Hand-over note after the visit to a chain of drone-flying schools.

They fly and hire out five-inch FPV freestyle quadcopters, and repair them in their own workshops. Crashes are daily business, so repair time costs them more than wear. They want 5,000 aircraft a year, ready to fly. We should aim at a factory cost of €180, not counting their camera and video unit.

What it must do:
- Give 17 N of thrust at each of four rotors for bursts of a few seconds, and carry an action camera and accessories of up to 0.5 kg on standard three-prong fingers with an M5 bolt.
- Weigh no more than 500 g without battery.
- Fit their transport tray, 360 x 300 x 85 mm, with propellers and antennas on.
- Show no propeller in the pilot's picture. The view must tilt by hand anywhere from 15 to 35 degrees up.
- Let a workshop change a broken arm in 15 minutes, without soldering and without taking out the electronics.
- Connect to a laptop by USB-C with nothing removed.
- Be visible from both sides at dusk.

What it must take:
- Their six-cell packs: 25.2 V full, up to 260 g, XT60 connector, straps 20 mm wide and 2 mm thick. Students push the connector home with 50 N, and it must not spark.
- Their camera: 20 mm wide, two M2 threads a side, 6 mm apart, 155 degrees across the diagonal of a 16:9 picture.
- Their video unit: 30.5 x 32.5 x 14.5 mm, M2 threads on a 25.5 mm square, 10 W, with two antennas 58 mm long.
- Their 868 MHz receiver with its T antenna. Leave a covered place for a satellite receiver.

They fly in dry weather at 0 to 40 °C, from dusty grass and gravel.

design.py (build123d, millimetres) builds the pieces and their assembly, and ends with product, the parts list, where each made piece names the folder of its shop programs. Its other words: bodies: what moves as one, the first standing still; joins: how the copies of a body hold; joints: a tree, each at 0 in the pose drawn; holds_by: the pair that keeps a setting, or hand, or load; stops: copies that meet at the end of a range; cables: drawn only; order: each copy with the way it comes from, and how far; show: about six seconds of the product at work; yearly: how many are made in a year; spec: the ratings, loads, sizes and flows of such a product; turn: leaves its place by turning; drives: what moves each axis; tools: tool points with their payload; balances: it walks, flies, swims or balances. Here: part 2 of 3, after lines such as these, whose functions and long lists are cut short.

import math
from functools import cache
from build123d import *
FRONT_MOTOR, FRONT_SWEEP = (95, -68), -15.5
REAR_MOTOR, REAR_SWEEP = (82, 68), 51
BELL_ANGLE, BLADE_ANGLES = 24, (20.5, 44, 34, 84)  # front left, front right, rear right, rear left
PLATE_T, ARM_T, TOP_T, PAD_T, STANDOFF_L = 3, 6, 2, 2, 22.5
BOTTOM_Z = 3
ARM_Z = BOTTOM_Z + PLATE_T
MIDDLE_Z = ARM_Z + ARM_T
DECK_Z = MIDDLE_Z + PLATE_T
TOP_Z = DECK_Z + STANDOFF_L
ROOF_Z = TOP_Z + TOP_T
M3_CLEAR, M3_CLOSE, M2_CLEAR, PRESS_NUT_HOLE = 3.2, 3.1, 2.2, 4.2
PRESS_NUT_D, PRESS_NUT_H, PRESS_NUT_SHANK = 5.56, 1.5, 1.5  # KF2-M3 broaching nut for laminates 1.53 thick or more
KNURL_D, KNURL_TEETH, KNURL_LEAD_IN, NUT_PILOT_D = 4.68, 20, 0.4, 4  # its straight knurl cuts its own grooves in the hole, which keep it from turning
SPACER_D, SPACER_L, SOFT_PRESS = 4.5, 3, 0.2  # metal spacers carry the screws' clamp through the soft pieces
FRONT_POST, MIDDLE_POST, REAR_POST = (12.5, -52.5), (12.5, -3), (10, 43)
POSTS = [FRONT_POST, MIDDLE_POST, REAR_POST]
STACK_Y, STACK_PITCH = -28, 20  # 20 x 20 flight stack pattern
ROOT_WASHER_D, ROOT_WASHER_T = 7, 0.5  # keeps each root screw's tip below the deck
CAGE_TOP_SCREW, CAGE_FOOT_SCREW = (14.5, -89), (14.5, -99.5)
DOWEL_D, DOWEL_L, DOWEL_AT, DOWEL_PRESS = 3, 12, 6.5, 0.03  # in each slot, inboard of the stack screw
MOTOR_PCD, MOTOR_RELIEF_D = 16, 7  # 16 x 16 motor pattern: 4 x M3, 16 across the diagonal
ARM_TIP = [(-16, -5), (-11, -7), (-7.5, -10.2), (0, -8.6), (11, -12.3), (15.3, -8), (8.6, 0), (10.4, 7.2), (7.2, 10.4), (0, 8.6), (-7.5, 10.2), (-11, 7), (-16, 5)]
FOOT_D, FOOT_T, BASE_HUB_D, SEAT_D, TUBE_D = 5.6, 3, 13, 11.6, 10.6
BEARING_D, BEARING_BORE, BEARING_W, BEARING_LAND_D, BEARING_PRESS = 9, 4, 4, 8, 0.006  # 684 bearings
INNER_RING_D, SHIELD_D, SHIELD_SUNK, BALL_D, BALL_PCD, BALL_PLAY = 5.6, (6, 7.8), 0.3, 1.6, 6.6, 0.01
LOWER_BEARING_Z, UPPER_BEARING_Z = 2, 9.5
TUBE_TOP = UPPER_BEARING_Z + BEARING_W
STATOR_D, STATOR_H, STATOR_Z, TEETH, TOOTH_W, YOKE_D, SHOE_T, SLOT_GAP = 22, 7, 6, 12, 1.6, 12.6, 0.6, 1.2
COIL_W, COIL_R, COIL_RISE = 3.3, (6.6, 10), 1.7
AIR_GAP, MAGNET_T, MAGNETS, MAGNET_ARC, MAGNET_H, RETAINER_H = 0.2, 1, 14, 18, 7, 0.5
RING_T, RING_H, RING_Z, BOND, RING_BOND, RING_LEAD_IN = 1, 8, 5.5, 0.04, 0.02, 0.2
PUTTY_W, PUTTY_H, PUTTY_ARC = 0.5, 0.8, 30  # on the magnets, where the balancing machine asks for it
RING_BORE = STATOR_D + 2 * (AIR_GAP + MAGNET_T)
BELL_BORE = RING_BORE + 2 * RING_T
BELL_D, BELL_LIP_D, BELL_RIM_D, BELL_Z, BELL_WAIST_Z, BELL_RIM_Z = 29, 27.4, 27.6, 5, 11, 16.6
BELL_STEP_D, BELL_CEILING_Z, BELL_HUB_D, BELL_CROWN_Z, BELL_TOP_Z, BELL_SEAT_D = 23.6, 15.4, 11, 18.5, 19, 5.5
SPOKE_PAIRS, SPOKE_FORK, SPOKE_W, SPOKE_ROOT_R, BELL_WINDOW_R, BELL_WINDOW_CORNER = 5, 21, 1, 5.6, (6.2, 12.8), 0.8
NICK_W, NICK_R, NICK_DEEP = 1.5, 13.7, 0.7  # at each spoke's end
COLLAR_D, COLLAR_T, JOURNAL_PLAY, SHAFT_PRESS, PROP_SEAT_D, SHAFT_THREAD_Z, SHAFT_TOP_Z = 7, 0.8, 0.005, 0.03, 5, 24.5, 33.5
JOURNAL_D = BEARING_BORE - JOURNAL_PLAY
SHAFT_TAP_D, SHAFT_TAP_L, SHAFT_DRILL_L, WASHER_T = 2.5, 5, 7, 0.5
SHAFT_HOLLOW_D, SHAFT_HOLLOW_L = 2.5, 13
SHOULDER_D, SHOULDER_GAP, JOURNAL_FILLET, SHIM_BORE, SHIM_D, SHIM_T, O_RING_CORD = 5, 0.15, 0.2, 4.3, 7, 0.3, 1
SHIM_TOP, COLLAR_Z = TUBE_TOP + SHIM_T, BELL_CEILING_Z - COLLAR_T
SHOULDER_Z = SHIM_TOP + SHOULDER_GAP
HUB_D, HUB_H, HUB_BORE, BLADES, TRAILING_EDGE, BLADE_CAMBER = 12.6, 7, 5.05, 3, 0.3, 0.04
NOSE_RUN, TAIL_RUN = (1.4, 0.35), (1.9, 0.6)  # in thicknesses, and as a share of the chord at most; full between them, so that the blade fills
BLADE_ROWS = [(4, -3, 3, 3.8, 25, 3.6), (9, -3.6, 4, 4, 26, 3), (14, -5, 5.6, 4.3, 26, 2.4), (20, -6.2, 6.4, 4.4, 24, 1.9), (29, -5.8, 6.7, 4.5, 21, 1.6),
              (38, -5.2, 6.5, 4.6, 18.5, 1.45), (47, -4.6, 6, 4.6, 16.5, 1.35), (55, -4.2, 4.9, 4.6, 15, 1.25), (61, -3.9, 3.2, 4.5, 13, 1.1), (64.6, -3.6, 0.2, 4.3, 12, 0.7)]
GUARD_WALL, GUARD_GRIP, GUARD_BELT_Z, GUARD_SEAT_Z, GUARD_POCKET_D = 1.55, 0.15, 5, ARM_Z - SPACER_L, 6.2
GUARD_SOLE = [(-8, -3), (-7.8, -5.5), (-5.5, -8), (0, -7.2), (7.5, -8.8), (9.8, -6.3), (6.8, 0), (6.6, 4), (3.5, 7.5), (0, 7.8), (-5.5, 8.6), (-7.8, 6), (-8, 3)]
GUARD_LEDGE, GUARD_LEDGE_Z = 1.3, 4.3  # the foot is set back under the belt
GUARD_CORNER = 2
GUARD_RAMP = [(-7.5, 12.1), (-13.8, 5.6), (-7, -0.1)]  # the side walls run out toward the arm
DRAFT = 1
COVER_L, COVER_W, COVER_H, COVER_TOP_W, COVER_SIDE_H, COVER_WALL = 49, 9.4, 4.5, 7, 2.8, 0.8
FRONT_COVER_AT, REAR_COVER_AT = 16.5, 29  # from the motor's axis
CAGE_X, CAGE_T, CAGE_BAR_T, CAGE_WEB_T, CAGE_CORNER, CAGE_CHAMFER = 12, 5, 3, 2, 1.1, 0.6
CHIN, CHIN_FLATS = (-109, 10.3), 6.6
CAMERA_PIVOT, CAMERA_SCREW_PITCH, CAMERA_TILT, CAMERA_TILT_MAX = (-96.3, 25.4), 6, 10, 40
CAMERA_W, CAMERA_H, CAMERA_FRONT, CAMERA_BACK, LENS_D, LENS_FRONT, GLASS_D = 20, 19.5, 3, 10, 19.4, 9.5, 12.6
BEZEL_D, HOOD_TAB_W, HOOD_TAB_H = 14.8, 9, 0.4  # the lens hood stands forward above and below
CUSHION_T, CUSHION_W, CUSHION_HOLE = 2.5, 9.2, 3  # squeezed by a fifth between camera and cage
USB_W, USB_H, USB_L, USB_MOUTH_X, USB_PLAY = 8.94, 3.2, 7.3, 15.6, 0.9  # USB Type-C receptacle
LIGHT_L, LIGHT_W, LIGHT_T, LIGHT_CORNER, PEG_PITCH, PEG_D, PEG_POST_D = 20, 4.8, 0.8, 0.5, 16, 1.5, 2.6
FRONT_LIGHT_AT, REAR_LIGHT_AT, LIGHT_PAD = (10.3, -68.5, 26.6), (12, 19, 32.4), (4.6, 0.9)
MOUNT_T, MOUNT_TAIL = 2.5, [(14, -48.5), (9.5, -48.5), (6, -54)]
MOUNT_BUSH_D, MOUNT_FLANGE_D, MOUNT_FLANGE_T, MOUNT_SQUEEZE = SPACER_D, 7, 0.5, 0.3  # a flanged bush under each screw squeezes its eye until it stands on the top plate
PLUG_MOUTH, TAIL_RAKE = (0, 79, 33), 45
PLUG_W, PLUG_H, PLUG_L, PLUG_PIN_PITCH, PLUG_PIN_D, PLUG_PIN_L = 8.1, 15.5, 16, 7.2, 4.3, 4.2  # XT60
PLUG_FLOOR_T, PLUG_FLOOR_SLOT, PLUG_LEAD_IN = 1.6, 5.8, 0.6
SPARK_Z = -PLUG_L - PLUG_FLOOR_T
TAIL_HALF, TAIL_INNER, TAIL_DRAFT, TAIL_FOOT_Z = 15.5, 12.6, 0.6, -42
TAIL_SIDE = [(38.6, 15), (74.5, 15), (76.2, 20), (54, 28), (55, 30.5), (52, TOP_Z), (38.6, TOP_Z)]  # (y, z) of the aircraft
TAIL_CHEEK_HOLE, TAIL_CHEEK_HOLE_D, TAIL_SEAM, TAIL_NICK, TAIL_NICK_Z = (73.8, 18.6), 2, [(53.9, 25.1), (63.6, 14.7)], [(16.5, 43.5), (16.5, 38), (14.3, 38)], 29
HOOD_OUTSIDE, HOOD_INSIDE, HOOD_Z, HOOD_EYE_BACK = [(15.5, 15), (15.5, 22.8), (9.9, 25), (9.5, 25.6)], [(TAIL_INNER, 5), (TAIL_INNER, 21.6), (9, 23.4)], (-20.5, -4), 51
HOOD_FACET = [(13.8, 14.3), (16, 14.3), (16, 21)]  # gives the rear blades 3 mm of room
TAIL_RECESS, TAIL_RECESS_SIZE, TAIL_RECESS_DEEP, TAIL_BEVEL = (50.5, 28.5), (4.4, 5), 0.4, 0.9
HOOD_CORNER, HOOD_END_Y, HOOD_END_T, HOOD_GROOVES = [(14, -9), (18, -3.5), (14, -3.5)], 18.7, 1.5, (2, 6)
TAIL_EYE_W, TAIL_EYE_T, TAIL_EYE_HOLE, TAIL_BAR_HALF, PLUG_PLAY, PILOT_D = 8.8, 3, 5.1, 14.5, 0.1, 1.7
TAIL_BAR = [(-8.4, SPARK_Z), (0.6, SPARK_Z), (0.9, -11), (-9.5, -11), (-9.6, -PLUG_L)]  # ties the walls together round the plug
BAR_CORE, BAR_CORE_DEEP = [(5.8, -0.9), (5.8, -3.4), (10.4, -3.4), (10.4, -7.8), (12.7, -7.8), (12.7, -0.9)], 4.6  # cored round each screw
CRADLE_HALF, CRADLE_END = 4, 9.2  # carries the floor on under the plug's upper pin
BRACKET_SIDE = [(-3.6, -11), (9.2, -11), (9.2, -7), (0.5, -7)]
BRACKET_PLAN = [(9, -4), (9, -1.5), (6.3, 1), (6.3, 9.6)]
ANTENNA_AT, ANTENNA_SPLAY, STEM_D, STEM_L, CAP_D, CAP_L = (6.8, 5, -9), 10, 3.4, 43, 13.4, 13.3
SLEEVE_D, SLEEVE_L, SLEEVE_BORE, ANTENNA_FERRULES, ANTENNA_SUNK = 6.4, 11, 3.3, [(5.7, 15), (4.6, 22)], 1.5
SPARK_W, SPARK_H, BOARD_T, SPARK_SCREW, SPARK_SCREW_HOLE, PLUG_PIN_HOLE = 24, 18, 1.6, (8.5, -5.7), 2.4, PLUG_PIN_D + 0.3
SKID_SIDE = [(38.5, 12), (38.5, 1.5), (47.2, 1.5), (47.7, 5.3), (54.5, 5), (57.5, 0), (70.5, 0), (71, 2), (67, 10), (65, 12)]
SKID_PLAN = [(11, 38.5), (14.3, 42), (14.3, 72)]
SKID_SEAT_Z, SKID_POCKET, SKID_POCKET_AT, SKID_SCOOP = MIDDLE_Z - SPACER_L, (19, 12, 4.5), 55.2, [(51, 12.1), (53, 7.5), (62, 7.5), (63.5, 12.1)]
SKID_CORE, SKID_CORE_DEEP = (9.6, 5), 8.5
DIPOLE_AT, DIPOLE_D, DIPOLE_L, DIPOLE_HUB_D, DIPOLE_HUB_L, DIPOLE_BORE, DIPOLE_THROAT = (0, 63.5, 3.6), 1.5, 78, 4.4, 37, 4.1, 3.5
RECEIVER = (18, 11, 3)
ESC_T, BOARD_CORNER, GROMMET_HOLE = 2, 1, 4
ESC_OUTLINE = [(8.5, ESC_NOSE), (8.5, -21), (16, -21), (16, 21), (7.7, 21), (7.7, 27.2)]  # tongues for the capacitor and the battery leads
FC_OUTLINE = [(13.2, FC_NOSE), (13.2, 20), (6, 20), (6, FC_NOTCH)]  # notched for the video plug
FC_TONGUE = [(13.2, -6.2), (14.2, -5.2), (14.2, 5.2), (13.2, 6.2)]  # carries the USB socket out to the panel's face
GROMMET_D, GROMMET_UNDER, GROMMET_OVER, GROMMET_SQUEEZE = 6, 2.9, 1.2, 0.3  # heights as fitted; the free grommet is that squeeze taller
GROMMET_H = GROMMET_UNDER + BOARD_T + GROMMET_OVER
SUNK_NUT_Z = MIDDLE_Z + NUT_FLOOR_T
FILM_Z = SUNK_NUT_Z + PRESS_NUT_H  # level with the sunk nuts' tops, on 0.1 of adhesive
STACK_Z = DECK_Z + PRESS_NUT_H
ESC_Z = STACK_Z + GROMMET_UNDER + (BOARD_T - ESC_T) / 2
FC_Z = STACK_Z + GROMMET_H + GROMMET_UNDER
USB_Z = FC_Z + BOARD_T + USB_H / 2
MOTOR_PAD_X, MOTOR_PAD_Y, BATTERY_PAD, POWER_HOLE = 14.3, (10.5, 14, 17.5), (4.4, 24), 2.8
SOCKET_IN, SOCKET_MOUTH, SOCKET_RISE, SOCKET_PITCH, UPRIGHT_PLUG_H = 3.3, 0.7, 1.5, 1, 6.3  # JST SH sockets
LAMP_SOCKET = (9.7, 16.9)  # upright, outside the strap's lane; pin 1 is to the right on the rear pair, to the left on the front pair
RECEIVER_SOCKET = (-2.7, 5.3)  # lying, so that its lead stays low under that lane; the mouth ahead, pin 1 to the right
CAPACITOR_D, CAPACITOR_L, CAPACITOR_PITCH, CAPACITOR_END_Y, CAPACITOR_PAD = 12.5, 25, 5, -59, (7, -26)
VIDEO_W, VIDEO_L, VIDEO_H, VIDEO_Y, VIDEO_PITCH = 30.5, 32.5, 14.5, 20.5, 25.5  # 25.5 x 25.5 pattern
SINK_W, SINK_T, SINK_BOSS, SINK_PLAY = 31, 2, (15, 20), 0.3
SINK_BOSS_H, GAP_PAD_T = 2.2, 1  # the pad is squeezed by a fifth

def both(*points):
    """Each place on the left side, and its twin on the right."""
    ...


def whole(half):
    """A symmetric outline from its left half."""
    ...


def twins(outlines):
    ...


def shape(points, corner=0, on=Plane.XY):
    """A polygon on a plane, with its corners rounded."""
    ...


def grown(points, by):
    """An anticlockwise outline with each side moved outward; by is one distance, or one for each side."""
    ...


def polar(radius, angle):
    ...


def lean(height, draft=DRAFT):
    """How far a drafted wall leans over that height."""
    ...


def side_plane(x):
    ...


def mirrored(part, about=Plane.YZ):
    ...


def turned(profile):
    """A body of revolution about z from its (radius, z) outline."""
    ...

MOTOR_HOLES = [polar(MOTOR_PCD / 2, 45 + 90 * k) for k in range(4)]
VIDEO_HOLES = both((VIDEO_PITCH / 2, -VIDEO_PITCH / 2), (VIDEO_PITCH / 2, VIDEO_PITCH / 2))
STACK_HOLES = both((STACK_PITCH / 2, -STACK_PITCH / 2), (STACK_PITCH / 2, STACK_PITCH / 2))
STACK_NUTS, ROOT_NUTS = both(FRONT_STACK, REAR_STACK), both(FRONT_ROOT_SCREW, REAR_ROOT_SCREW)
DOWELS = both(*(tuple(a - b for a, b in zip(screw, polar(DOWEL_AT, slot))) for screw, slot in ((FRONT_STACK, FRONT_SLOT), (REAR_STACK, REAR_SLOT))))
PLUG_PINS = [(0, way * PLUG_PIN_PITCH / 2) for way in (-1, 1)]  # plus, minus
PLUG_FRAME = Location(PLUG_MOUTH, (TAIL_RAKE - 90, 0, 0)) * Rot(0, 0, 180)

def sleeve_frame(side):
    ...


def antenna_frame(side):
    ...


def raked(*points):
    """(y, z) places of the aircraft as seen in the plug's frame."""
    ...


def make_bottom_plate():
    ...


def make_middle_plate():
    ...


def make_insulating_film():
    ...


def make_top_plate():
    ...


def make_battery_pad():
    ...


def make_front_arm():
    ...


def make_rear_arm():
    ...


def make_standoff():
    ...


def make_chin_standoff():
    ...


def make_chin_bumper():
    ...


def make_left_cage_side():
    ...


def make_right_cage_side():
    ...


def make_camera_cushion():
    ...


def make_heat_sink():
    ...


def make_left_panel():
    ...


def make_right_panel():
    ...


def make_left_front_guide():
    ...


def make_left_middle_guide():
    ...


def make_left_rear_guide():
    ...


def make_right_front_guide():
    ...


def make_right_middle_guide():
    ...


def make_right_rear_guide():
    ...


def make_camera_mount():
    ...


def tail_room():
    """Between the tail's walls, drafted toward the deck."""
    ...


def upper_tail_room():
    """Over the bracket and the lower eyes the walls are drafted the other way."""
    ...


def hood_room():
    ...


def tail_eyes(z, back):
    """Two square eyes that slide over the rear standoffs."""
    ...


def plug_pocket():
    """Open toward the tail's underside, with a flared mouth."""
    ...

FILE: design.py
@cache
def tail_moulding():
    """In the plug's frame: two walls, the hood for a positioning receiver, and the bracket for the plug and the antennas."""
    aircraft, base, rear = PLUG_FRAME.inverse(), Plane.XY.offset(-PLUG_L), Plane.XY.offset(HOOD_Z[1])
    with BuildPart() as tail:
        extrude(shape(raked(*TAIL_SIDE), on=Plane.YZ), TAIL_HALF, both=True)
        cheek = [(a + b) / 2 for a, b in zip(*raked(*TAIL_SIDE[2:4]))]
        chamfer([edge for edge in tail.edges() if math.dist((edge.center().Y, edge.center().Z), cheek) < 0.1], TAIL_BEVEL)
        add(tail_room(), mode=Mode.SUBTRACT)
        with BuildPart():
            outside, run = whole(HOOD_OUTSIDE), lean(HOOD_Z[1] - HOOD_Z[0], TAIL_DRAFT)
            loft([shape([(x, y + (run if y > HOOD_END_Y else -run)) for x, y in outside], on=Plane.XY.offset(HOOD_Z[0])), shape(outside, on=rear)], ruled=True)
            extrude(shape(HOOD_CORNER, on=Plane.YZ), 20, both=True, mode=Mode.SUBTRACT)
            for bevel in twins([HOOD_FACET]):
                extrude(shape(bevel), TAIL_FOOT_Z, mode=Mode.SUBTRACT)
            add(tail_eyes(TOP_Z - TAIL_EYE_T, HOOD_EYE_BACK).moved(aircraft))
            add(hood_room(), mode=Mode.SUBTRACT)
        add(upper_tail_room(), mode=Mode.SUBTRACT)
        extrude(shape(whole([(TAIL_BAR_HALF, HOOD_END_Y), (TAIL_BAR_HALF, 22), (9, 24)]), on=rear), -HOOD_END_T)
        add(tail_eyes(DECK_Z, REAR_POST[1] + TAIL_EYE_W / 2).moved(aircraft))
        with BuildPart():
            extrude(shape(whole(BRACKET_PLAN), on=base), PLUG_L, taper=DRAFT)
            extrude(shape(BRACKET_SIDE, on=Plane.YZ), 20, both=True, mode=Mode.INTERSECT)
        extrude(shape(TAIL_BAR, on=Plane.YZ), TAIL_BAR_HALF, both=True)
        with BuildPart():
            with Locations(sleeve_frame(1), sleeve_frame(-1)), Locations((0, 0, SLEEVE_L)):
                Cylinder(SLEEVE_D / 2, SLEEVE_L + 4, align=(Align.CENTER, Align.CENTER, Align.MAX))
            split(bisect_by=Plane.XY.offset(BRACKET_SIDE[0][1]))
        extrude(shape(whole([(CRADLE_HALF, 0), (CRADLE_HALF, CRADLE_END)]), on=Plane.XY.offset(BRACKET_SIDE[0][1])), SPARK_Z - BRACKET_SIDE[0][1], taper=DRAFT)
        for core in twins([BAR_CORE]):
            extrude(shape(core, on=Plane.XY.offset(SPARK_Z)), BAR_CORE_DEEP, taper=DRAFT, mode=Mode.SUBTRACT)
        with Locations(*both((*SPARK_SCREW, SPARK_Z))):
            Hole(PILOT_D / 2, PLUG_L / 2)
        add(plug_pocket(), mode=Mode.SUBTRACT)
        with BuildSketch(base):
            SlotCenterPoint((0, -PLUG_PIN_PITCH), PLUG_PINS[1], PLUG_FLOOR_SLOT)
        extrude(amount=-PLUG_FLOOR_T, mode=Mode.SUBTRACT)
        with Locations(*both(*((x, HOOD_OUTSIDE[-1][1] + 0.2, HOOD_Z[1]) for x in HOOD_GROOVES))):
            Cone(0.3, 0.5, 11.5, align=(Align.CENTER, Align.CENTER, Align.MAX), mode=Mode.SUBTRACT)
        for side, nick in zip((1, -1), twins([TAIL_NICK])):
            extrude(shape(nick, on=Plane(aircraft * Pos(0, 0, TAIL_NICK_Z))), TOP_Z - TAIL_NICK_Z, mode=Mode.SUBTRACT)
            with BuildSketch(side_plane(side * TAIL_HALF)):
                top, foot = raked(*TAIL_SEAM)
                SlotCenterPoint(tuple((a + b) / 2 for a, b in zip(top, foot)), top, 0.6)
            extrude(amount=0.4, both=True, mode=Mode.SUBTRACT)
            with BuildSketch(side_plane(side * TAIL_HALF)):
                with Locations(*raked(TAIL_RECESS)):
                    RectangleRounded(*TAIL_RECESS_SIZE, 1, rotation=TAIL_RAKE)
                    Rectangle(*(size - 2 for size in TAIL_RECESS_SIZE), rotation=TAIL_RAKE, mode=Mode.SUBTRACT)
            extrude(amount=TAIL_RECESS_DEEP, both=True, mode=Mode.SUBTRACT)
            with Locations(side_plane(side * TAIL_HALF)), Locations(*raked(TAIL_CHEEK_HOLE)):
                Cylinder(TAIL_CHEEK_HOLE_D / 2, 2, mode=Mode.SUBTRACT)
    return tail.part


def make_tail_mount():
    with BuildPart() as tail:
        add(tail_moulding())
        with Locations(sleeve_frame(1), sleeve_frame(-1)), Locations((0, 0, SLEEVE_L)):
            Hole(SLEEVE_BORE / 2, SLEEVE_L + 3)
    return tail.part


def make_tail_skid():
    x, y, z = DIPOLE_AT
    wide, long, deep = SKID_POCKET
    with BuildPart() as skid:
        plan = whole(SKID_PLAN)
        loft([shape(grown(plan, -2 * lean(MIDDLE_Z))), shape(plan, on=Plane.XY.offset(MIDDLE_Z))], ruled=True)
        extrude(shape(SKID_SIDE, on=Plane.YZ), 20, both=True, mode=Mode.INTERSECT)
        with BuildSketch(Plane.XY.offset(MIDDLE_Z)):
            with Locations((0, SKID_POCKET_AT)):
                Rectangle(wide, long)
        extrude(amount=-deep, taper=2 * DRAFT, mode=Mode.SUBTRACT)
        with BuildSketch(Plane.XY.offset(MIDDLE_Z)):
            with Locations((0, REAR_POST[1])):
                Rectangle(*SKID_CORE)
        extrude(amount=-SKID_CORE_DEEP, taper=2 * DRAFT, mode=Mode.SUBTRACT)
        for side in (1, -1):
            floor = [(y, max(z, 9.5)) for y, z in SKID_SCOOP]
            loft([shape(SKID_SCOOP, on=side_plane(side * 14.4)), shape(floor, on=side_plane(side * 12.3))], ruled=True, mode=Mode.SUBTRACT)
        with Locations(*both((*REAR_POST, 0))):
            Cone(GUARD_POCKET_D / 2 + lean(SKID_SEAT_Z), GUARD_POCKET_D / 2, SKID_SEAT_Z, align=(Align.CENTER, Align.CENTER, Align.MIN), mode=Mode.SUBTRACT)
            Hole((SPACER_D - SOFT_PRESS) / 2)
        with BuildSketch(Plane.YZ):
            with Locations((y, z)):
                Circle(DIPOLE_BORE / 2)
            Polygon((y - DIPOLE_HUB_D / 2, -0.1), (y + DIPOLE_HUB_D / 2, -0.1), (y + DIPOLE_THROAT / 2, z - 1), (y - DIPOLE_THROAT / 2, z - 1), align=None)
        extrude(amount=20, both=True, mode=Mode.SUBTRACT)
        with Locations((0, y, 0)):
            Cone(1.5, 1.5 - lean(MIDDLE_Z), MIDDLE_Z, align=(Align.CENTER, Align.CENTER, Align.MIN), mode=Mode.SUBTRACT)  # for the antenna's lead
    return skid.part


@cache
def make_guard_ccw():
    """Grips the motor pad of the front left and the rear right arm, and is the foot."""
    pad = [(-17, -5), *ARM_TIP[1:-1], (-17, 5)]
    belt = grown(pad, GUARD_WALL)
    with BuildPart() as guard:
        levels = [(GUARD_SOLE, 0), (grown(belt, -GUARD_LEDGE), GUARD_LEDGE_Z), (belt, GUARD_BELT_Z), (grown(belt, -lean(MIDDLE_Z - GUARD_BELT_Z)), MIDDLE_Z)]
        loft([shape(outline, GUARD_CORNER, Plane.XY.offset(z)) for outline, z in levels], ruled=True)
        loft([shape(grown(pad, -GUARD_GRIP), on=Plane.XY.offset(ARM_Z)), shape(grown(pad, lean(ARM_T) - GUARD_GRIP), on=Plane.XY.offset(MIDDLE_Z))], ruled=True, mode=Mode.SUBTRACT)
        extrude(shape([*GUARD_RAMP, (-25, GUARD_RAMP[-1][1]), (-25, GUARD_RAMP[0][1])], on=Plane.XZ), 20, both=True, mode=Mode.SUBTRACT)
        with Locations(*MOTOR_HOLES):
            Cone(GUARD_POCKET_D / 2 + lean(GUARD_SEAT_Z), GUARD_POCKET_D / 2, GUARD_SEAT_Z, align=(Align.CENTER, Align.CENTER, Align.MIN), mode=Mode.SUBTRACT)
            Hole((SPACER_D - SOFT_PRESS) / 2)
        Cone(2.4, 2.4 - lean(ARM_Z), ARM_Z, align=(Align.CENTER, Align.CENTER, Align.MIN), mode=Mode.SUBTRACT)
    return guard.part


def make_guard_cw():
    return mirrored(make_guard_ccw(), Plane.XZ)


COVER_OUTSIDE = [(COVER_W / 2, 0), (COVER_W / 2, COVER_SIDE_H), (COVER_TOP_W / 2, COVER_H)]
COVER_INSIDE = [(COVER_W / 2 - COVER_WALL, COVER_WALL), (COVER_W / 2 - COVER_WALL, COVER_SIDE_H - 0.3), (COVER_TOP_W / 2 - 0.4, COVER_H - COVER_WALL)]


def make_wire_cover():
    """A closed duct: its floor takes the tape over the arm's whole width, and the leads are threaded through."""
    with BuildPart() as cover:
        extrude(shape(whole(COVER_OUTSIDE), on=Plane.YZ), COVER_L)
        extrude(shape(whole(COVER_INSIDE), on=Plane.YZ), COVER_L, mode=Mode.SUBTRACT)
    return cover.part


# ================================================================ motor and propeller
def base_star():
    with BuildSketch() as star:
        Circle(BASE_HUB_D / 2)
        for angle in (45, 135):
            SlotCenterToCenter(MOTOR_PCD, FOOT_D, rotation=angle)
        fillet([v for v in star.vertices() if abs(Vector(v).length - BASE_HUB_D / 2) < 0.01 and min(abs(v.X), abs(v.Y)) > 0.1], 1.6)
    return star.sketch


def make_motor_base():
    with BuildPart() as base:
        extrude(base_star(), FOOT_T)
        add(turned([(0, 0), (SEAT_D / 2, 0), (SEAT_D / 2, STATOR_Z), (TUBE_D / 2, STATOR_Z), (TUBE_D / 2, TUBE_TOP - 0.3), (TUBE_D / 2 - 0.3, TUBE_TOP), (0, TUBE_TOP)]))
        r, land, lower = (BEARING_D - BEARING_PRESS) / 2, BEARING_LAND_D / 2, LOWER_BEARING_Z + BEARING_W
        add(turned([(0, 0), (r + 0.3, 0), (r, 0.3), (r, lower), (land, lower), (land, UPPER_BEARING_Z), (r, UPPER_BEARING_Z), (r, TUBE_TOP - 0.2), (r + 0.2, TUBE_TOP), (0, TUBE_TOP)]), mode=Mode.SUBTRACT)
        with Locations(*MOTOR_HOLES):
            Hole(1.5)
    return base.part


def bell_windows():
    """The openings between five forked spokes."""
    with BuildSketch() as windows:
        Circle(BELL_WINDOW_R[1])
        Circle(BELL_WINDOW_R[0], mode=Mode.SUBTRACT)
        for k in range(SPOKE_PAIRS):
            root = polar(SPOKE_ROOT_R, k * 360 / SPOKE_PAIRS)
            for fork in (-SPOKE_FORK, SPOKE_FORK):
                end = polar(BELL_RIM_D / 2, k * 360 / SPOKE_PAIRS + fork)
                SlotCenterPoint(tuple((a + b) / 2 for a, b in zip(root, end)), end, SPOKE_W, mode=Mode.SUBTRACT)
        fillet(windows.vertices(), BELL_WINDOW_CORNER)
    return windows.sketch


def make_bell():
    lip, waist, rim = (BELL_LIP_D / 2, BELL_Z), (BELL_D / 2, BELL_WAIST_Z), (BELL_RIM_D / 2, BELL_RIM_Z)
    with BuildPart() as bell:
        with BuildSketch(Plane.XZ):
            with BuildLine():
                ThreePointArc(lip, waist, rim)
                Polyline(rim, (BELL_HUB_D / 2 + 0.7, BELL_CROWN_Z), (BELL_HUB_D / 2, BELL_TOP_Z), (BELL_SEAT_D / 2, BELL_TOP_Z), (BELL_SEAT_D / 2, BELL_CEILING_Z), (BELL_STEP_D / 2, BELL_CEILING_Z),
                         (BELL_STEP_D / 2, RING_Z + RING_H), (BELL_BORE / 2, RING_Z + RING_H), (BELL_BORE / 2, BELL_Z + RING_LEAD_IN), (BELL_BORE / 2 + RING_LEAD_IN, BELL_Z), lip)
            make_face()
        revolve(axis=Axis.Z)
        extrude(bell_windows(), BELL_TOP_Z, mode=Mode.SUBTRACT)
        for fork in (-SPOKE_FORK, SPOKE_FORK):
            with Locations((0, 0, BELL_RIM_Z - NICK_DEEP)), PolarLocations(NICK_R, SPOKE_PAIRS, fork):
                Cylinder(NICK_W / 2, 3, align=(Align.CENTER, Align.CENTER, Align.MIN), mode=Mode.SUBTRACT)
    return bell.part

def make_shaft():
    j, c, s, p = JOURNAL_D / 2, COLLAR_D / 2, (BELL_SEAT_D + SHAFT_PRESS) / 2, PROP_SEAT_D / 2
    stop, foot, top = SHOULDER_D / 2, LOWER_BEARING_Z, BELL_TOP_Z - 0.2
    with BuildPart() as shaft:
        add(turned([(0, foot), (j - 0.2, foot), (j, foot + 0.2), (j, SHOULDER_Z), (stop, SHOULDER_Z), (stop, COLLAR_Z), (c, COLLAR_Z), (c, BELL_CEILING_Z), (s, BELL_CEILING_Z), (s, top - 0.5), (p, top),
                    (p, SHAFT_TOP_Z - 0.5), (p - 0.5, SHAFT_TOP_Z), (0, SHAFT_TOP_Z)]))
        fillet(shaft.edges().filter_by(GeomType.CIRCLE).filter_by_position(Axis.Z, SHOULDER_Z - 0.01, SHOULDER_Z + 0.01).sort_by(SortBy.RADIUS)[0], JOURNAL_FILLET)
        with Locations((0, 0, SHAFT_TOP_Z)):
            Hole(SHAFT_HOLLOW_D / 2, SHAFT_HOLLOW_L)
        with Locations((0, 0, foot)):
            Cylinder(SHAFT_TAP_D / 2, SHAFT_TAP_L, align=(Align.CENTER, Align.CENTER, Align.MIN), mode=Mode.SUBTRACT)
            Cylinder(1.025, SHAFT_DRILL_L, align=(Align.CENTER, Align.CENTER, Align.MIN), mode=Mode.SUBTRACT)
    return shaft.part


def make_flux_ring():
    outside, bore, lead_in = (BELL_BORE - RING_BOND) / 2, RING_BORE / 2, RING_LEAD_IN
    return turned([(bore + lead_in, 0), (outside, 0), (outside, RING_H - lead_in), (outside - lead_in, RING_H), (bore, RING_H), (bore, lead_in)])


def mean_line(row, along):
    """The point of a blade's cambered mean line at that share of the chord, from the trailing edge."""
    r, trailing, leading, height, angle, _ = row
    chord = leading - trailing
    return Vector(r, trailing + chord * along, height + (along - 0.5) * chord * math.tan(math.radians(angle)) + 4 * BLADE_CAMBER * chord * (along * (1 - along) - 0.125))


def aerofoil(row):
    """An elliptic nose, and a tail that runs out to a thin land."""
    _, trailing, leading, _, _, thickest = row
    nose_share, tail_share = (min(most, run * thickest / (leading - trailing)) for run, most in (NOSE_RUN, TAIL_RUN))
    points = []
    for angle in range(-180, 181, 15):
        s = (1 - math.cos(math.radians(angle))) / 2
        nose, tail = max(0, 1 - s / nose_share), max(0, 1 - (1 - s) / tail_share)
        thickness = thickest * math.sqrt(1 - nose ** 2) - (thickest - TRAILING_EDGE) * tail ** 2
        points.append(mean_line(row, 1 - s) + Vector(0, 0, math.copysign(thickness / 2, angle)))
    return Wire([Edge.make_spline(points, parameters=list(range(len(points)))), Edge.make_line(points[-1], points[0])])


def blade():
    return Solid.make_loft([aerofoil(row) for row in BLADE_ROWS])


@cache
def make_propeller_ccw():
    with BuildPart() as propeller:
        Cone(HUB_D / 2, HUB_D / 2 - lean(HUB_H), HUB_H, rotation=(0, 0, 180), align=(Align.CENTER, Align.CENTER, Align.MIN))
        with PolarLocations(0, BLADES):
            add(blade())
        Cone(HUB_BORE / 2, HUB_BORE / 2 + 0.6 * lean(HUB_H), HUB_H, align=(Align.CENTER, Align.CENTER, Align.MIN), mode=Mode.SUBTRACT)
    return propeller.part


def make_propeller_cw():
    return mirrored(make_propeller_ccw(), Plane.XZ)


# ================================================================ circuit boards
def board(outline, corner, thickness, holes):
    with BuildPart() as bare:
        with BuildSketch():
            add(shape(outline, corner))
            for diameter, places in holes.items():
                with Locations(*places):
                    Circle(diameter / 2, mode=Mode.SUBTRACT)
        extrude(amount=thickness)
    return bare.part


ESC_EDGE = whole(ESC_OUTLINE)
FC_EDGE = [FC_OUTLINE[0], *FC_TONGUE, *whole(FC_OUTLINE)[1:]]
LIGHT_EDGE, SPARK_EDGE = (whole([(width / 2, -height / 2), (width / 2, height / 2)]) for width, height in ((LIGHT_L, LIGHT_W), (SPARK_W, SPARK_H)))


def make_speed_controller():
    return board(ESC_EDGE, BOARD_CORNER, ESC_T, {GROMMET_HOLE: STACK_HOLES, POWER_HOLE: both(BATTERY_PAD)})


def make_flight_controller():
    return board(FC_EDGE, BOARD_CORNER, BOARD_T, {GROMMET_HOLE: STACK_HOLES})


def make_light_board():
    return board(LIGHT_EDGE, LIGHT_CORNER, LIGHT_T, {PEG_D: both((PEG_PITCH / 2, 0))})


def make_anti_spark_board():
    return board(SPARK_EDGE, BOARD_CORNER, BOARD_T, {SPARK_SCREW_HOLE: both(SPARK_SCREW), PLUG_PIN_HOLE: PLUG_PINS})


# ================================================================ bought parts
def screw(d, length, head_d, head_h, key, button):
    with BuildPart() as body:
        with BuildSketch(Plane.XZ):
            with BuildLine():
                rim, top = (head_d / 2, 0.25 if button else head_h - 0.2), (key * 0.62 if button else head_d / 2 - 0.2, head_h)
                Polyline(top, (0, head_h), (0, -length), (d / 2 - 0.3, -length), (d / 2, 0.3 - length), (d / 2, 0), (head_d / 2, 0), rim)
                RadiusArc(top, rim, head_d / 2 if button else 0.2)
            make_face()
        revolve(axis=Axis.Z)
        with BuildSketch(Plane.XY.offset(head_h)):
            RegularPolygon(key / 2, 6, major_radius=False)
        extrude(amount=-0.6 * head_h, mode=Mode.SUBTRACT)
    return body.part


def make_m3_screw(length):
    return screw(3, length, 5.7, 1.65, 2, True)


def make_shaft_screw():
    return screw(SHAFT_TAP_D, 4, 4.7, 1.4, 1.5, True)


def make_m2_screw(length):
    return screw(2, length, 3.8, 2, 1.5, False)


def make_camera_screw():
    return screw(2, 8, 3.5, 1.3, 1.3, True)


def make_board_screw():
    return screw(2.2, 6.5, 4, 1.6, 1.3, False)


def locknut(d, flats, hexagon_h, height, flange_d=0):
    with BuildPart() as nut:
        with BuildSketch():
            RegularPolygon(flats / 2, 6, major_radius=False)
        extrude(amount=hexagon_h)
        add(turned([(0, 0), (flats * 0.6, 0), (flats * 0.6, hexagon_h - flats * 0.07), (flats * 0.48, hexagon_h), (0, hexagon_h)]), mode=Mode.INTERSECT)
        Cylinder(flats * 0.48, height, align=(Align.CENTER, Align.CENTER, Align.MIN))
        fillet(nut.edges().group_by(Axis.Z)[-1], flats / 9)
        with Locations((0, 0, height)):
            Hole(d * 0.57, 0.3)  # down to the nylon ring
        if flange_d:
            add(turned([(0, 0), (flange_d / 2, 0), (flange_d / 2, 0.9), (flats / 2, 1.8), (0, 1.8)]))
        Hole(d / 2)
    return nut.part


def make_stack_nut():
    return locknut(3, 5.5, 2.4, 4)


def make_propeller_nut():
    return locknut(5, 8, 5.2, 7.5, 11.8)


def ring(bore, outside, height):
    return turned([(bore / 2, 0), (outside / 2, 0), (outside / 2, height), (bore / 2, height)])


def make_press_nut():
    crest, root, tip = KNURL_D / 2, PRESS_NUT_HOLE / 2, -PRESS_NUT_SHANK
    with BuildPart() as nut:
        extrude(shape([polar(root if k % 2 else crest, 180 * k / KNURL_TEETH) for k in range(2 * KNURL_TEETH)]), tip)
        add(turned([(NUT_PILOT_D / 2, tip), (PRESS_NUT_D / 2, tip), (crest, tip + KNURL_LEAD_IN)]), mode=Mode.SUBTRACT)
        Cylinder(PRESS_NUT_D / 2, PRESS_NUT_H, align=(Align.CENTER, Align.CENTER, Align.MIN))
        Hole(1.5)
    return nut.part


def make_mount_spacer():
    bore, bush, flange, under = M3_CLOSE / 2, MOUNT_BUSH_D / 2, MOUNT_FLANGE_D / 2, MOUNT_T - MOUNT_FLANGE_T
    return turned([(bore, 0), (bush - 0.15, 0), (bush, 0.3), (bush, under), (flange, under), (flange, MOUNT_T), (bore, MOUNT_T)])


def make_dowel():
    r = DOWEL_D / 2
    return turned([(0, 0), (r - 0.15, 0), (r, 0.5), (r, DOWEL_L - 0.5), (r - 0.15, DOWEL_L), (0, DOWEL_L)])


def make_grommet():
    r, neck, foot, upper = GROMMET_D / 2, GROMMET_HOLE / 2, -GROMMET_SQUEEZE, GROMMET_UNDER + BOARD_T
    return turned([(1.55, foot), (r - 0.5, foot), (r, foot + 0.5), (r, GROMMET_UNDER), (neck, GROMMET_UNDER), (neck, upper), (r - 0.3, upper), (r - 0.3, GROMMET_H), (1.55, GROMMET_H)])


def make_o_ring():
    with BuildPart() as cord:
        Torus((SHOULDER_D + O_RING_CORD) / 2, O_RING_CORD / 2)
    return cord.part


def make_outer_ring():
    """With both shields, which lie below the rings' faces, and the row of balls."""
    bore, rim, outside, low, high = SHIELD_D[0] / 2, SHIELD_D[1] / 2, BEARING_D / 2, SHIELD_SUNK, BEARING_W - SHIELD_SUNK
    with BuildPart() as race:
        add(turned([(bore, low), (rim, low), (rim, 0), (outside, 0), (outside, BEARING_W), (rim, BEARING_W), (rim, high), (bore, high)]))
        with Locations((0, 0, BEARING_W / 2)):
            Torus(BALL_PCD / 2, BALL_D / 2)
    return race.part


def make_inner_ring():
    with BuildPart() as race:
        add(ring(BEARING_BORE, INNER_RING_D, BEARING_W))
        with Locations((0, 0, BEARING_W / 2)):
            Torus(BALL_PCD / 2, BALL_D / 2 + BALL_PLAY, mode=Mode.SUBTRACT)
    return race.part


def make_stator_core():
    with BuildPart() as core:
        with BuildSketch():
            Circle(STATOR_D / 2)
            Circle(STATOR_D / 2 - SHOE_T, mode=Mode.SUBTRACT)
            with PolarLocations(STATOR_D / 2, TEETH, 180 / TEETH):
                Rectangle(3, SLOT_GAP, mode=Mode.SUBTRACT)
            with PolarLocations((STATOR_D + YOKE_D) / 4 - SHOE_T / 2, TEETH):
                Rectangle((STATOR_D - YOKE_D) / 2, TOOTH_W)
            Circle(YOKE_D / 2)
            Circle((TUBE_D + BOND) / 2, mode=Mode.SUBTRACT)
        extrude(amount=STATOR_H)
    return core.part


def make_winding():
    with BuildPart() as winding:
        with BuildPart(mode=Mode.PRIVATE) as coil:
            with BuildSketch(side_plane(COIL_R[0])):
                with Locations((0, STATOR_H / 2)):
                    RectangleRounded(COIL_W, STATOR_H + 2 * COIL_RISE, 1.3)
                    Rectangle(TOOTH_W, STATOR_H, mode=Mode.SUBTRACT)
            extrude(amount=COIL_R[1] - COIL_R[0])
        with PolarLocations(0, TEETH):
            add(coil.part)
        with Locations((0, 0, 0.3 - COIL_RISE)):
            add(ring(2 * COIL_R[0] + 0.6, 2 * COIL_R[0] + 2.6, 0.8))
    return winding.part


def make_magnet_set():
    bore, outside = STATOR_D + 2 * AIR_GAP, RING_BORE - RING_BOND
    with BuildPart() as magnets:
        add(ring(bore, outside, MAGNET_H + RETAINER_H))
        chamfer(magnets.edges().group_by(Axis.Z)[-1].sort_by(SortBy.LENGTH)[-1], RING_LEAD_IN)
        with Locations((0, 0, RETAINER_H)), PolarLocations(outside / 2, MAGNETS):
            Box(5, math.radians(360 / MAGNETS - MAGNET_ARC) * bore / 2, MAGNET_H, align=(Align.CENTER, Align.CENTER, Align.MIN), mode=Mode.SUBTRACT)
    return magnets.part


def make_balancing_putty():
    inner = STATOR_D / 2 + AIR_GAP
    with BuildPart() as dab:
        revolve(shape([(inner, 0), (inner + PUTTY_W, 0), (inner + PUTTY_W, PUTTY_H), (inner + PUTTY_W / 2, PUTTY_H)], on=Plane.XZ), Axis.Z, PUTTY_ARC)
    return dab.part


def make_camera():
    """About its upper screws; the lens looks to -y."""
    lens = Plane((0, 0, -CAMERA_SCREW_PITCH / 2), z_dir=(0, -1, 0))
    r = LENS_D / 2
    with BuildPart() as camera:
        with BuildSketch(lens.offset(CAMERA_FRONT)):
            RectangleRounded(CAMERA_H, CAMERA_W, 3)
        extrude(amount=-CAMERA_FRONT - CAMERA_BACK)
        with Locations(lens):
            add(turned([(0, 0), (r - 1, 0), (r - 1, CAMERA_FRONT + 1.5), (r, CAMERA_FRONT + 2), (r, LENS_FRONT - 0.8), (r - 0.8, LENS_FRONT), (r - 1.7, LENS_FRONT), (r - 2.1, LENS_FRONT - 0.6),
                        (BEZEL_D / 2, LENS_FRONT - 0.6), (BEZEL_D / 2, LENS_FRONT - 1), (GLASS_D / 2, LENS_FRONT - 1), (GLASS_D / 2, LENS_FRONT - 1.6), (0, LENS_FRONT - 1.6)]))
        with Locations(*both((HOOD_TAB_W / 2 + r / 2, -LENS_FRONT, -CAMERA_SCREW_PITCH / 2))):
            Box(r, 2 * HOOD_TAB_H, LENS_D, mode=Mode.SUBTRACT)
        with Locations(*both((CAMERA_W / 2, 0, 0), (CAMERA_W / 2, 0, -CAMERA_SCREW_PITCH))):
            Cylinder(1, 10, rotation=(0, 90, 0), mode=Mode.SUBTRACT)
    return camera.part


def make_lens():
    with BuildPart() as glass:
        with BuildSketch(Plane.XZ):
            with BuildLine():
                Polyline((0, 2.2), (0, 0), (GLASS_D / 2, 0), (GLASS_D / 2, 0.6))
                RadiusArc((0, 2.2), (GLASS_D / 2, 0.6), 13.2)
            make_face()
        revolve(axis=Axis.Z)
    return glass.part


def make_video_unit():
    with BuildPart() as unit:
        with BuildSketch():
            RectangleRounded(VIDEO_W, VIDEO_L, 2)
        extrude(amount=VIDEO_H)
        with Locations((0, 0, VIDEO_H)), GridLocations(4, 0, 5, 1):
            Box(1.5, 20, 1, mode=Mode.SUBTRACT)
        with Locations(*VIDEO_HOLES):
            Cylinder(1, 8, mode=Mode.SUBTRACT)
    return unit.part


def make_gap_pad():
    with BuildPart() as pad:
        with BuildSketch():
            RectangleRounded(*SINK_BOSS, 1.5)
        extrude(amount=GAP_PAD_T / 2, both=True)
    return pad.part


def make_video_antenna():
    r, cap, (lower_d, lower_end), (upper_d, upper_end) = STEM_D / 2, CAP_D / 2, *ANTENNA_FERRULES
    with BuildPart() as antenna:
        add(turned([(0, -ANTENNA_SUNK), (r - 0.3, -ANTENNA_SUNK), (r, 0.5 - ANTENNA_SUNK), (r, SLEEVE_L), (lower_d / 2, SLEEVE_L), (lower_d / 2, lower_end), (upper_d / 2, lower_end), (upper_d / 2, upper_end),
                    (r, upper_end + 0.5), (r, STEM_L - 1.5), (r + 1, STEM_L), (cap, STEM_L), (cap, STEM_L + CAP_L), (0, STEM_L + CAP_L)]))
        fillet([e for e in antenna.edges().filter_by(GeomType.CIRCLE) if e.radius > cap - 0.1], 1.5)
    return antenna.part


def make_dipole():
    with BuildPart() as dipole:
        Cylinder(DIPOLE_D / 2, DIPOLE_L, rotation=(0, 90, 0))
        Cylinder(DIPOLE_HUB_D / 2, DIPOLE_HUB_L, rotation=(0, 90, 0))
        chamfer([edge for edge in dipole.edges().filter_by(GeomType.CIRCLE) if edge.radius > DIPOLE_D], 1)
    return dipole.part


def make_receiver():
    with BuildPart() as receiver:
        Box(*RECEIVER, align=(Align.CENTER, Align.CENTER, Align.MIN))
        fillet(receiver.edges().filter_by(Axis.Z), 1)
    return receiver.part


def make_battery_plug():
    """XT60: the chamfered end is minus."""
    w, h, cut = PLUG_W / 2, PLUG_H / 2, 2.4
    outline = whole([(w, -h), (w, h - cut), (w - cut, h)])
    with BuildPart() as plug:
        extrude(shape(outline), -PLUG_L)
        extrude(shape(grown(outline, -0.8)), -8, mode=Mode.SUBTRACT)
        with Locations(*PLUG_PINS):
            with Locations((0, 0, -8)):
                Cylinder(1.75, 7, align=(Align.CENTER, Align.CENTER, Align.MIN))
            with Locations((0, 0, -PLUG_L)):
                Cylinder(PLUG_PIN_D / 2, PLUG_PIN_L, align=(Align.CENTER, Align.CENTER, Align.MAX))
    return plug.part


def make_usb_socket():
    with BuildPart() as socket:
        with BuildSketch(Plane.YZ):
            RectangleRounded(USB_W, USB_H, 1.2)
        extrude(amount=-USB_L)
        with BuildSketch(Plane.YZ):
            RectangleRounded(USB_W - 0.6, USB_H - 0.6, 1)
            Rectangle(6.7, 0.7, mode=Mode.SUBTRACT)
        extrude(amount=1.1 - USB_L, mode=Mode.SUBTRACT)
    return socket.part


def make_capacitor():
    with BuildPart() as can:
        Cylinder(CAPACITOR_D / 2, CAPACITOR_L, rotation=(90, 0, 0))
        fillet(can.edges().filter_by(GeomType.CIRCLE), 0.6)
    return can.part


# ================================================================ places
# front left, front right, rear right, rear left: on the arm's top face, x outward
MOTORS = [Location((*FRONT_MOTOR, MIDDLE_Z), FRONT_SWEEP), Location((-FRONT_MOTOR[0], FRONT_MOTOR[1], MIDDLE_Z), 180 - FRONT_SWEEP),
          Location((-REAR_MOTOR[0], REAR_MOTOR[1], MIDDLE_Z), 180 - REAR_SWEEP), Location((*REAR_MOTOR, MIDDLE_Z), REAR_SWEEP)]
ROTORS = [Location(tuple(motor.position), angle) for motor, angle in zip(MOTORS, BLADE_ANGLES)]
BELLS = [Location(tuple(motor.position), BELL_ANGLE) for motor in MOTORS]
COVERS_AT = [FRONT_COVER_AT, FRONT_COVER_AT, REAR_COVER_AT, REAR_COVER_AT]
CAMERA = Location((0, *CAMERA_PIVOT), (-CAMERA_TILT, 0, 0))
OVER = Rot(180, 0, 0)


def up(z):
    return Pos(0, 0, z)


def outward(side):
    """Turns z to the left (1) or the right (-1)."""
    return Rot(0, 90 * side, 0)


def light_place(at, side):
    return Location(Plane((side * (at[0] - LIGHT_T), *at[1:]), x_dir=(0, side, 0), z_dir=(side, 0, 0)))


if __name__ == "__main__":
    front_arm, rear_arm, post, cover = make_front_arm(), make_rear_arm(), make_standoff(), make_wire_cover()
    guard_ccw, guard_cw, cushion, light = make_guard_ccw(), make_guard_cw(), make_camera_cushion(), make_light_board()
    base, core, winding, bell, shaft, flux_ring, magnets = make_motor_base(), make_stator_core(), make_winding(), make_bell(), make_shaft(), make_flux_ring(), make_magnet_set()
    inner_ring, outer_ring, o_ring, washer = make_inner_ring(), make_outer_ring(), make_o_ring(), ring(2.6, 5.5, WASHER_T)
    propeller_ccw, propeller_cw, propeller_nut, shaft_screw = make_propeller_ccw(), make_propeller_cw(), make_propeller_nut(), make_shaft_screw()
    press_nut, grommet, stack_nut, antenna, board_screw = make_press_nut(), make_grommet(), make_stack_nut(), make_video_antenna(), make_board_screw()
    m3, m2 = {length: make_m3_screw(length) for length in (8, 10, 12, 18, 30)}, make_m2_screw(8)
    dowel, putty, spacer, mount_spacer = make_dowel(), make_balancing_putty(), ring(M3_CLEAR, SPACER_D, SPACER_L), make_mount_spacer()
    root_washer, shim, camera_screw = ring(M3_CLEAR, ROOT_WASHER_D, ROOT_WASHER_T), ring(SHIM_BORE, SHIM_D, SHIM_T), make_camera_screw()
    assembly = Compound(children=[
        up(BOTTOM_Z) * make_bottom_plate(),  # Bottom plate-1
        up(MIDDLE_Z) * make_middle_plate(),  # Middle plate-1
        up(TOP_Z) * make_top_plate(),  # Top plate-1
        up(ROOF_Z) * make_battery_pad(),  # Battery pad-1
        MOTORS[0] * up(-ARM_T) * front_arm,  # Front arm-1
        MOTORS[1] * OVER * front_arm,  # Front arm-2
        MOTORS[3] * up(-ARM_T) * rear_arm,  # Rear arm-1
        MOTORS[2] * OVER * rear_arm,  # Rear arm-2
        *[Pos(x, y, BOTTOM_Z) * dowel for x, y in DOWELS],  # Dowel
        *[Pos(x, y, z) * press_nut for places, z in ((STACK_NUTS, DECK_Z), (ROOT_NUTS, SUNK_NUT_Z)) for x, y in places],  # Press nut
        up(FILM_Z) * make_insulating_film(),  # Insulating film-1
        *[Pos(x, y, DECK_Z) * post for x, y in both(*POSTS)],  # Standoff
        *[Pos(x, y, BOTTOM_Z) * OVER * m3[30] for x, y in STACK_NUTS],  # Stack screw
        *[Pos(x, y, BOTTOM_Z - ROOT_WASHER_T) * root_washer for x, y in ROOT_NUTS],  # Root washer
        *[Pos(x, y, BOTTOM_Z - ROOT_WASHER_T) * OVER * m3[12] for x, y in ROOT_NUTS],  # Root screw
        *[Pos(x, y, BOTTOM_Z) * OVER * m3[18] for x, y in both(FRONT_POST, MIDDLE_POST)],  # Arm screw
        *[Pos(x, y, ROOF_Z) * m3[8] for x, y in both(MIDDLE_POST, REAR_POST)],  # Top screw
        *[Pos(x, y, ROOF_Z + MOUNT_T) * m3[10] for x, y in both(FRONT_POST)],  # Mount screw
        *[Pos(x, y, ROOF_Z + MOUNT_T) * m3[8] for x, y in both(CAGE_TOP_SCREW)],  # Cage top screw
        *[Pos(x, y, BOTTOM_Z) * OVER * m3[8] for x, y in both(CAGE_FOOT_SCREW)],  # Cage foot screw
        *[Pos(side * (CAGE_X + CAGE_T), *CHIN) * outward(side) * m3[10] for side in (1, -1)],  # Chin screw
        *[Pos(x, y, SKID_SEAT_Z) * OVER * m3[10] for x, y in both(REAR_POST)],  # Skid screw
        Pos() * make_left_cage_side(),  # Left cage side-1
        Pos() * make_right_cage_side(),  # Right cage side-1
        Pos(-CAGE_X, *CHIN) * outward(1) * make_chin_standoff(),  # Chin standoff-1
        Pos(-CAGE_X, *CHIN) * outward(1) * Rot(0, 0, 30) * make_chin_bumper(),  # Chin bumper-1
        CAMERA * make_camera(),  # Camera-1
        CAMERA * Pos(0, 1.6 - LENS_FRONT, -CAMERA_SCREW_PITCH / 2) * Rot(90, 0, 0) * make_lens(),  # Lens-1
        *[CAMERA * Pos(side * (CAMERA_W / 2 + CAGE_X - CUSHION_T) / 2, 0, -CAMERA_SCREW_PITCH / 2) * outward(side) * cushion for side in (1, -1)],  # Camera cushion
        *[CAMERA * Pos(side * (CAGE_X + CAGE_WEB_T), 0, z) * outward(side) * camera_screw for side in (1, -1) for z in (0, -CAMERA_SCREW_PITCH)],  # Camera screw
        up(ROOF_Z) * make_camera_mount(),  # Camera mount-1
        *[Pos(x, y, ROOF_Z) * mount_spacer for x, y in both(FRONT_POST, CAGE_TOP_SCREW)],  # Mount spacer
        Pos() * make_left_panel(),  # Left panel-1
        Pos() * make_right_panel(),  # Right panel-1
        Pos() * make_left_front_guide(),  # Left front light guide-1
        Pos() * make_left_middle_guide(),  # Left middle light guide-1
        Pos() * make_left_rear_guide(),  # Left rear light guide-1
        Pos() * make_right_front_guide(),  # Right front light guide-1
        Pos() * make_right_middle_guide(),  # Right middle light guide-1
        Pos() * make_right_rear_guide(),  # Right rear light guide-1
        *[light_place(at, side) * light for side in (1, -1) for at in (FRONT_LIGHT_AT, REAR_LIGHT_AT)],  # Light board
        *[Pos(x, y, STACK_Z + level * GROMMET_H) * grommet for level in (0, 1) for x, y in STACK_NUTS],  # Grommet
        Pos(0, STACK_Y, ESC_Z) * make_speed_controller(),  # Speed controller-1
        Pos(0, STACK_Y, FC_Z) * make_flight_controller(),  # Flight controller-1
        Pos(USB_MOUTH_X, STACK_Y, USB_Z) * make_usb_socket(),  # USB socket-1
        *[Pos(x, y, STACK_Z + 2 * GROMMET_H) * stack_nut for x, y in STACK_NUTS],  # Stack nut
        Pos(0, CAPACITOR_END_Y - CAPACITOR_L / 2, ARM_Z + CAPACITOR_D / 2) * make_capacitor(),  # Capacitor-1
        Pos(0, VIDEO_Y, DECK_Z) * make_video_unit(),  # Video unit-1
        Pos(0, VIDEO_Y, (MIDDLE_Z + SINK_BOSS_H + DECK_Z) / 2) * make_gap_pad(),  # Gap pad-1
        Pos(0, VIDEO_Y, MIDDLE_Z) * make_heat_sink(),  # Heat sink-1
        *[Pos(x, y + VIDEO_Y, MIDDLE_Z - SINK_T) * OVER * m2 for x, y in VIDEO_HOLES],  # Sink screw
        PLUG_FRAME * make_tail_mount(),  # Tail mount-1
        *[antenna_frame(side) * antenna for side in (1, -1)],  # Video antenna
        PLUG_FRAME * make_battery_plug(),  # Battery plug-1
        PLUG_FRAME * up(SPARK_Z) * Rot(0, 180, 0) * make_anti_spark_board(),  # Anti-spark board-1
        *[PLUG_FRAME * Pos(x, y, SPARK_Z - BOARD_T) * OVER * board_screw for x, y in both(SPARK_SCREW)],  # Board screw
        Pos() * make_tail_skid(),  # Tail skid-1
        *[Pos(x, y, SKID_SEAT_Z) * spacer for x, y in both(REAR_POST)],  # Skid spacer
        Pos(0, SKID_POCKET_AT, MIDDLE_Z - SKID_POCKET[2]) * make_receiver(),  # Receiver-1
        Pos(*DIPOLE_AT) * make_dipole(),  # Receiver antenna-1
        *[motor * up(-MIDDLE_Z) * guard_ccw for motor in MOTORS[0::2]],  # Motor guard CCW
        *[motor * up(-MIDDLE_Z) * guard_cw for motor in MOTORS[1::2]],  # Motor guard CW
        *[motor * Pos(-at - COVER_L, 0, 0) * cover for motor, at in zip(MOTORS, COVERS_AT)],  # Wire cover
        *[motor * Pos(x, y, GUARD_SEAT_Z - MIDDLE_Z) * spacer for motor in MOTORS for x, y in MOTOR_HOLES],  # Guard spacer
        *[motor * Pos(x, y, GUARD_SEAT_Z - MIDDLE_Z) * OVER * m3[12] for motor in MOTORS for x, y in MOTOR_HOLES],  # Motor screw
        *[motor * base for motor in MOTORS],  # Motor base
        *[motor * up(STATOR_Z) * core for motor in MOTORS],  # Stator core
        *[motor * up(STATOR_Z) * winding for motor in MOTORS],  # Winding
        *[motor * up(z) * outer_ring for motor in MOTORS for z in (LOWER_BEARING_Z, UPPER_BEARING_Z)],  # Bearing outer ring
        *[motor * up(z) * inner_ring for motor in MOTORS for z in (LOWER_BEARING_Z, UPPER_BEARING_Z)],  # Bearing inner ring
        *[place * bell for place in BELLS],  # Bell
        *[rotor * shaft for rotor in ROTORS],  # Shaft
        *[rotor * up(RING_Z) * flux_ring for rotor in ROTORS],  # Flux ring
        *[rotor * up(RING_Z + RING_H - MAGNET_H - RETAINER_H) * magnets for rotor in ROTORS],  # Magnet set
        *[rotor * up(RING_Z + RING_H) * putty for rotor in ROTORS],  # Balancing putty
        *[rotor * up((SHIM_TOP + COLLAR_Z) / 2) * o_ring for rotor in ROTORS],  # O-ring
        *[rotor * up(TUBE_TOP) * shim for rotor in ROTORS],  # Thrust shim
        *[rotor * up(LOWER_BEARING_Z - WASHER_T) * washer for rotor in ROTORS],  # Shaft washer
        *[rotor * up(LOWER_BEARING_Z - WASHER_T) * OVER * shaft_screw for rotor in ROTORS],  # Shaft screw
        *[rotor * up(BELL_TOP_Z) * propeller_ccw for rotor in ROTORS[0::2]],  # Propeller CCW
        *[rotor * up(BELL_TOP_Z) * propeller_cw for rotor in ROTORS[1::2]],  # Propeller CW
        *[rotor * up(BELL_TOP_Z + HUB_H) * propeller_nut for rotor in ROTORS],  # Propeller nut
    ])


# ================================================================ wiring
# Supply rails
#   Battery, 22.2 to 25.2 V: 9 A in a hover, 60 A as a mean at most, 160 A for seconds. XT60 plug, anti-spark board, two 12 AWG leads, then the speed controller with its shunt,
#     ceramic bank, 1000 uF capacitor and surge diode. The capacitors on this rail bear 50 V and the converters 60 V, over the diode's 42 V.
#   Battery, 0.7 A: eight-way lead to the flight controller's two converters.
#   12 V, 0.85 A: six-way lead to the video unit, which feeds the camera through its coaxial cable.
#   5 V, 0.35 A: four light boards (a two-way plug each); and, through a diode, the receiver (four-way plug) and the 3.3 V regulator for processor and sensors.
#     USB feeds only these last two, through a diode of its own.
# Each motor (40 A for seconds) hangs by three 20 AWG leads on one of the speed controller's four 60 V bridges, which takes its DShot signal from the eight-way lead.
# The shunt's amplifier gives 12.5 mV an ampere on that lead's third core: the flight controller counts the charge, and holds the throttle back over a mean of 60 A.
# There are no brakes or encoders: the bridges brake, and sense the rotors by their back voltage. The radio's arming switch and failsafe stop the motors; the plug isolates.
# As on all such aircraft there is no fuse. The pack is the pilot's; the flight controller measures its voltage and warns.
def lead(d, finish, *stations):
    return {"d": d, "finish": finish, "through": [[station[2] if len(station) > 2 else "frame", list(Vector(station[0])), list(Vector(station[1]).normalized())] for station in stations]}


def mirror_lead(cable):
    return {**cable, "through": [[body, [-at[0], *at[1:]], [-way[0], *way[1:]]] for body, at, way in cable["through"]]}


def spot(frame, *point):
    return (frame * Pos(*point)).position


def heading(frame, *way):
    return spot(frame, *way) - frame.position

def motor_leads(motor, cover_at, deck_at, pad_ys, turns):
    """Three phases: out between the motor's feet, under the cover, up on the deck and to the pads under the speed controller."""
    inward, leads = heading(motor, -1, 0, 0), []
    for across, y, turn in zip((-WIRE_PITCH, 0, WIRE_PITCH), pad_ys, turns):
        run = [(spot(motor, -along, across, z), inward) for along, z in ((8.5, 3.45), (cover_at + 2, 2.2), (cover_at + COVER_L - 2.5, 2.2), (deck_at, PLATE_T + 1.05))]
        leads.append(lead(WIRE_D, "black silicone", *run, ((MOTOR_PAD_X, y, ESC_Z - WIRE_D / 2), inward.rotate(Axis.Z, turn) + Vector(0, 0, 0.35))))
    return leads


def on_plug(x, y, z):
    return spot(PLUG_FRAME, -x, y, z)


def cores(count):
    """Each core of a lead with a plug: its number, its place across the plug, and its colour."""
    return [(k, (k - (count - 1) / 2) * SOCKET_PITCH, ("red silicone", "black silicone", "white plastic")[min(k, 2)]) for k in range(count)]


def light_leads(at, side, way):
    """A light board's pair: from its wire holes round a service loop, which lets the panel swing open, to its plug on the flight controller. way: 1 for the rear board, -1 for the front one.
    The red core joins the upper hole, +5V, to the plug's pin 1."""
    x, y, socket_y = side * (at[0] - LIGHT_T - CORE_D / 2), at[1] - way * LIGHT_PAD[0], STACK_Y + way * LAMP_SOCKET[1]
    out, back, inward, bend_y, leads = (0, way, 0), (0, -way, 0), (-side, 0, 0), y + way * (LOOP_L - LOOP_R), []
    for _, across, colour in cores(2):
        z, pin_x = at[2] - 2 * across * LIGHT_PAD[1], side * LAMP_SOCKET[0] + way * across
        leads.append(lead(CORE_D, colour, ((x, y, z), out), ((x, bend_y, z), out), ((x - side * LOOP_R, y + way * LOOP_L, z), inward), ((x - side * 2 * LOOP_R, bend_y, z), back),
                          ((pin_x - side * 1.9, socket_y + way * 9, PLUG_TOP - across), back), ((pin_x, socket_y + way * 2.5, PLUG_TOP + 2.4), back), ((pin_x, socket_y, PLUG_TOP), DOWN)))
    return leads


def receiver_core(across, colour):
    """Over the video unit, then low over the flight controller, 3.4 under the strap's lane, and back into its plug."""
    x, y, z, lane, bend = RECEIVER_SOCKET[0] + across, STACK_Y + RECEIVER_SOCKET[1] - SOCKET_IN + SOCKET_MOUTH, FC_TOP + SOCKET_RISE, 0.75 * across, 1.5
    return lead(CORE_D, colour, ((lane, 51.5, RECEIVER_TOP), UP), ((lane, 51.5, 20), UP), ((lane - 2.5, 43, 28), (-0.4, -1, 0.2)), ((lane - 6.6, VIDEO_BACK, VIDEO_TOP + 0.4), (-0.3, -1, 0.1)),
                *(((lane - 8.2, at, VIDEO_TOP + 0.4), AHEAD) for at in (16, 0)), ((lane - 7.4, -5, z + 2.3), (0.4, -1, 0.1)), ((lane - 4.7, -12, z + 2 * bend), (0.2, -1, 0)),
                *(((x, at, z + 2 * bend), AHEAD) for at in (y + 3, y - bend)), ((x, y - 2 * bend, z + bend), DOWN), ((x, y - bend, z), ASTERN), ((x, y, z), ASTERN))


WIRE_D, WIRE_PITCH, POWER_D, CORE_D, LOOP_L, LOOP_R = 1.7, 1.8, 4.4, 0.7, 10, 2.3
AHEAD, ASTERN, UP, DOWN, LEFT, RIGHT = (0, -1, 0), (0, 1, 0), (0, 0, 1), (0, 0, -1), (1, 0, 0), (-1, 0, 0)
ESC_TOP, FC_TOP, BAY_X, BAY_Z = ESC_Z + ESC_T, FC_Z + BOARD_T, 3.2, 31.9
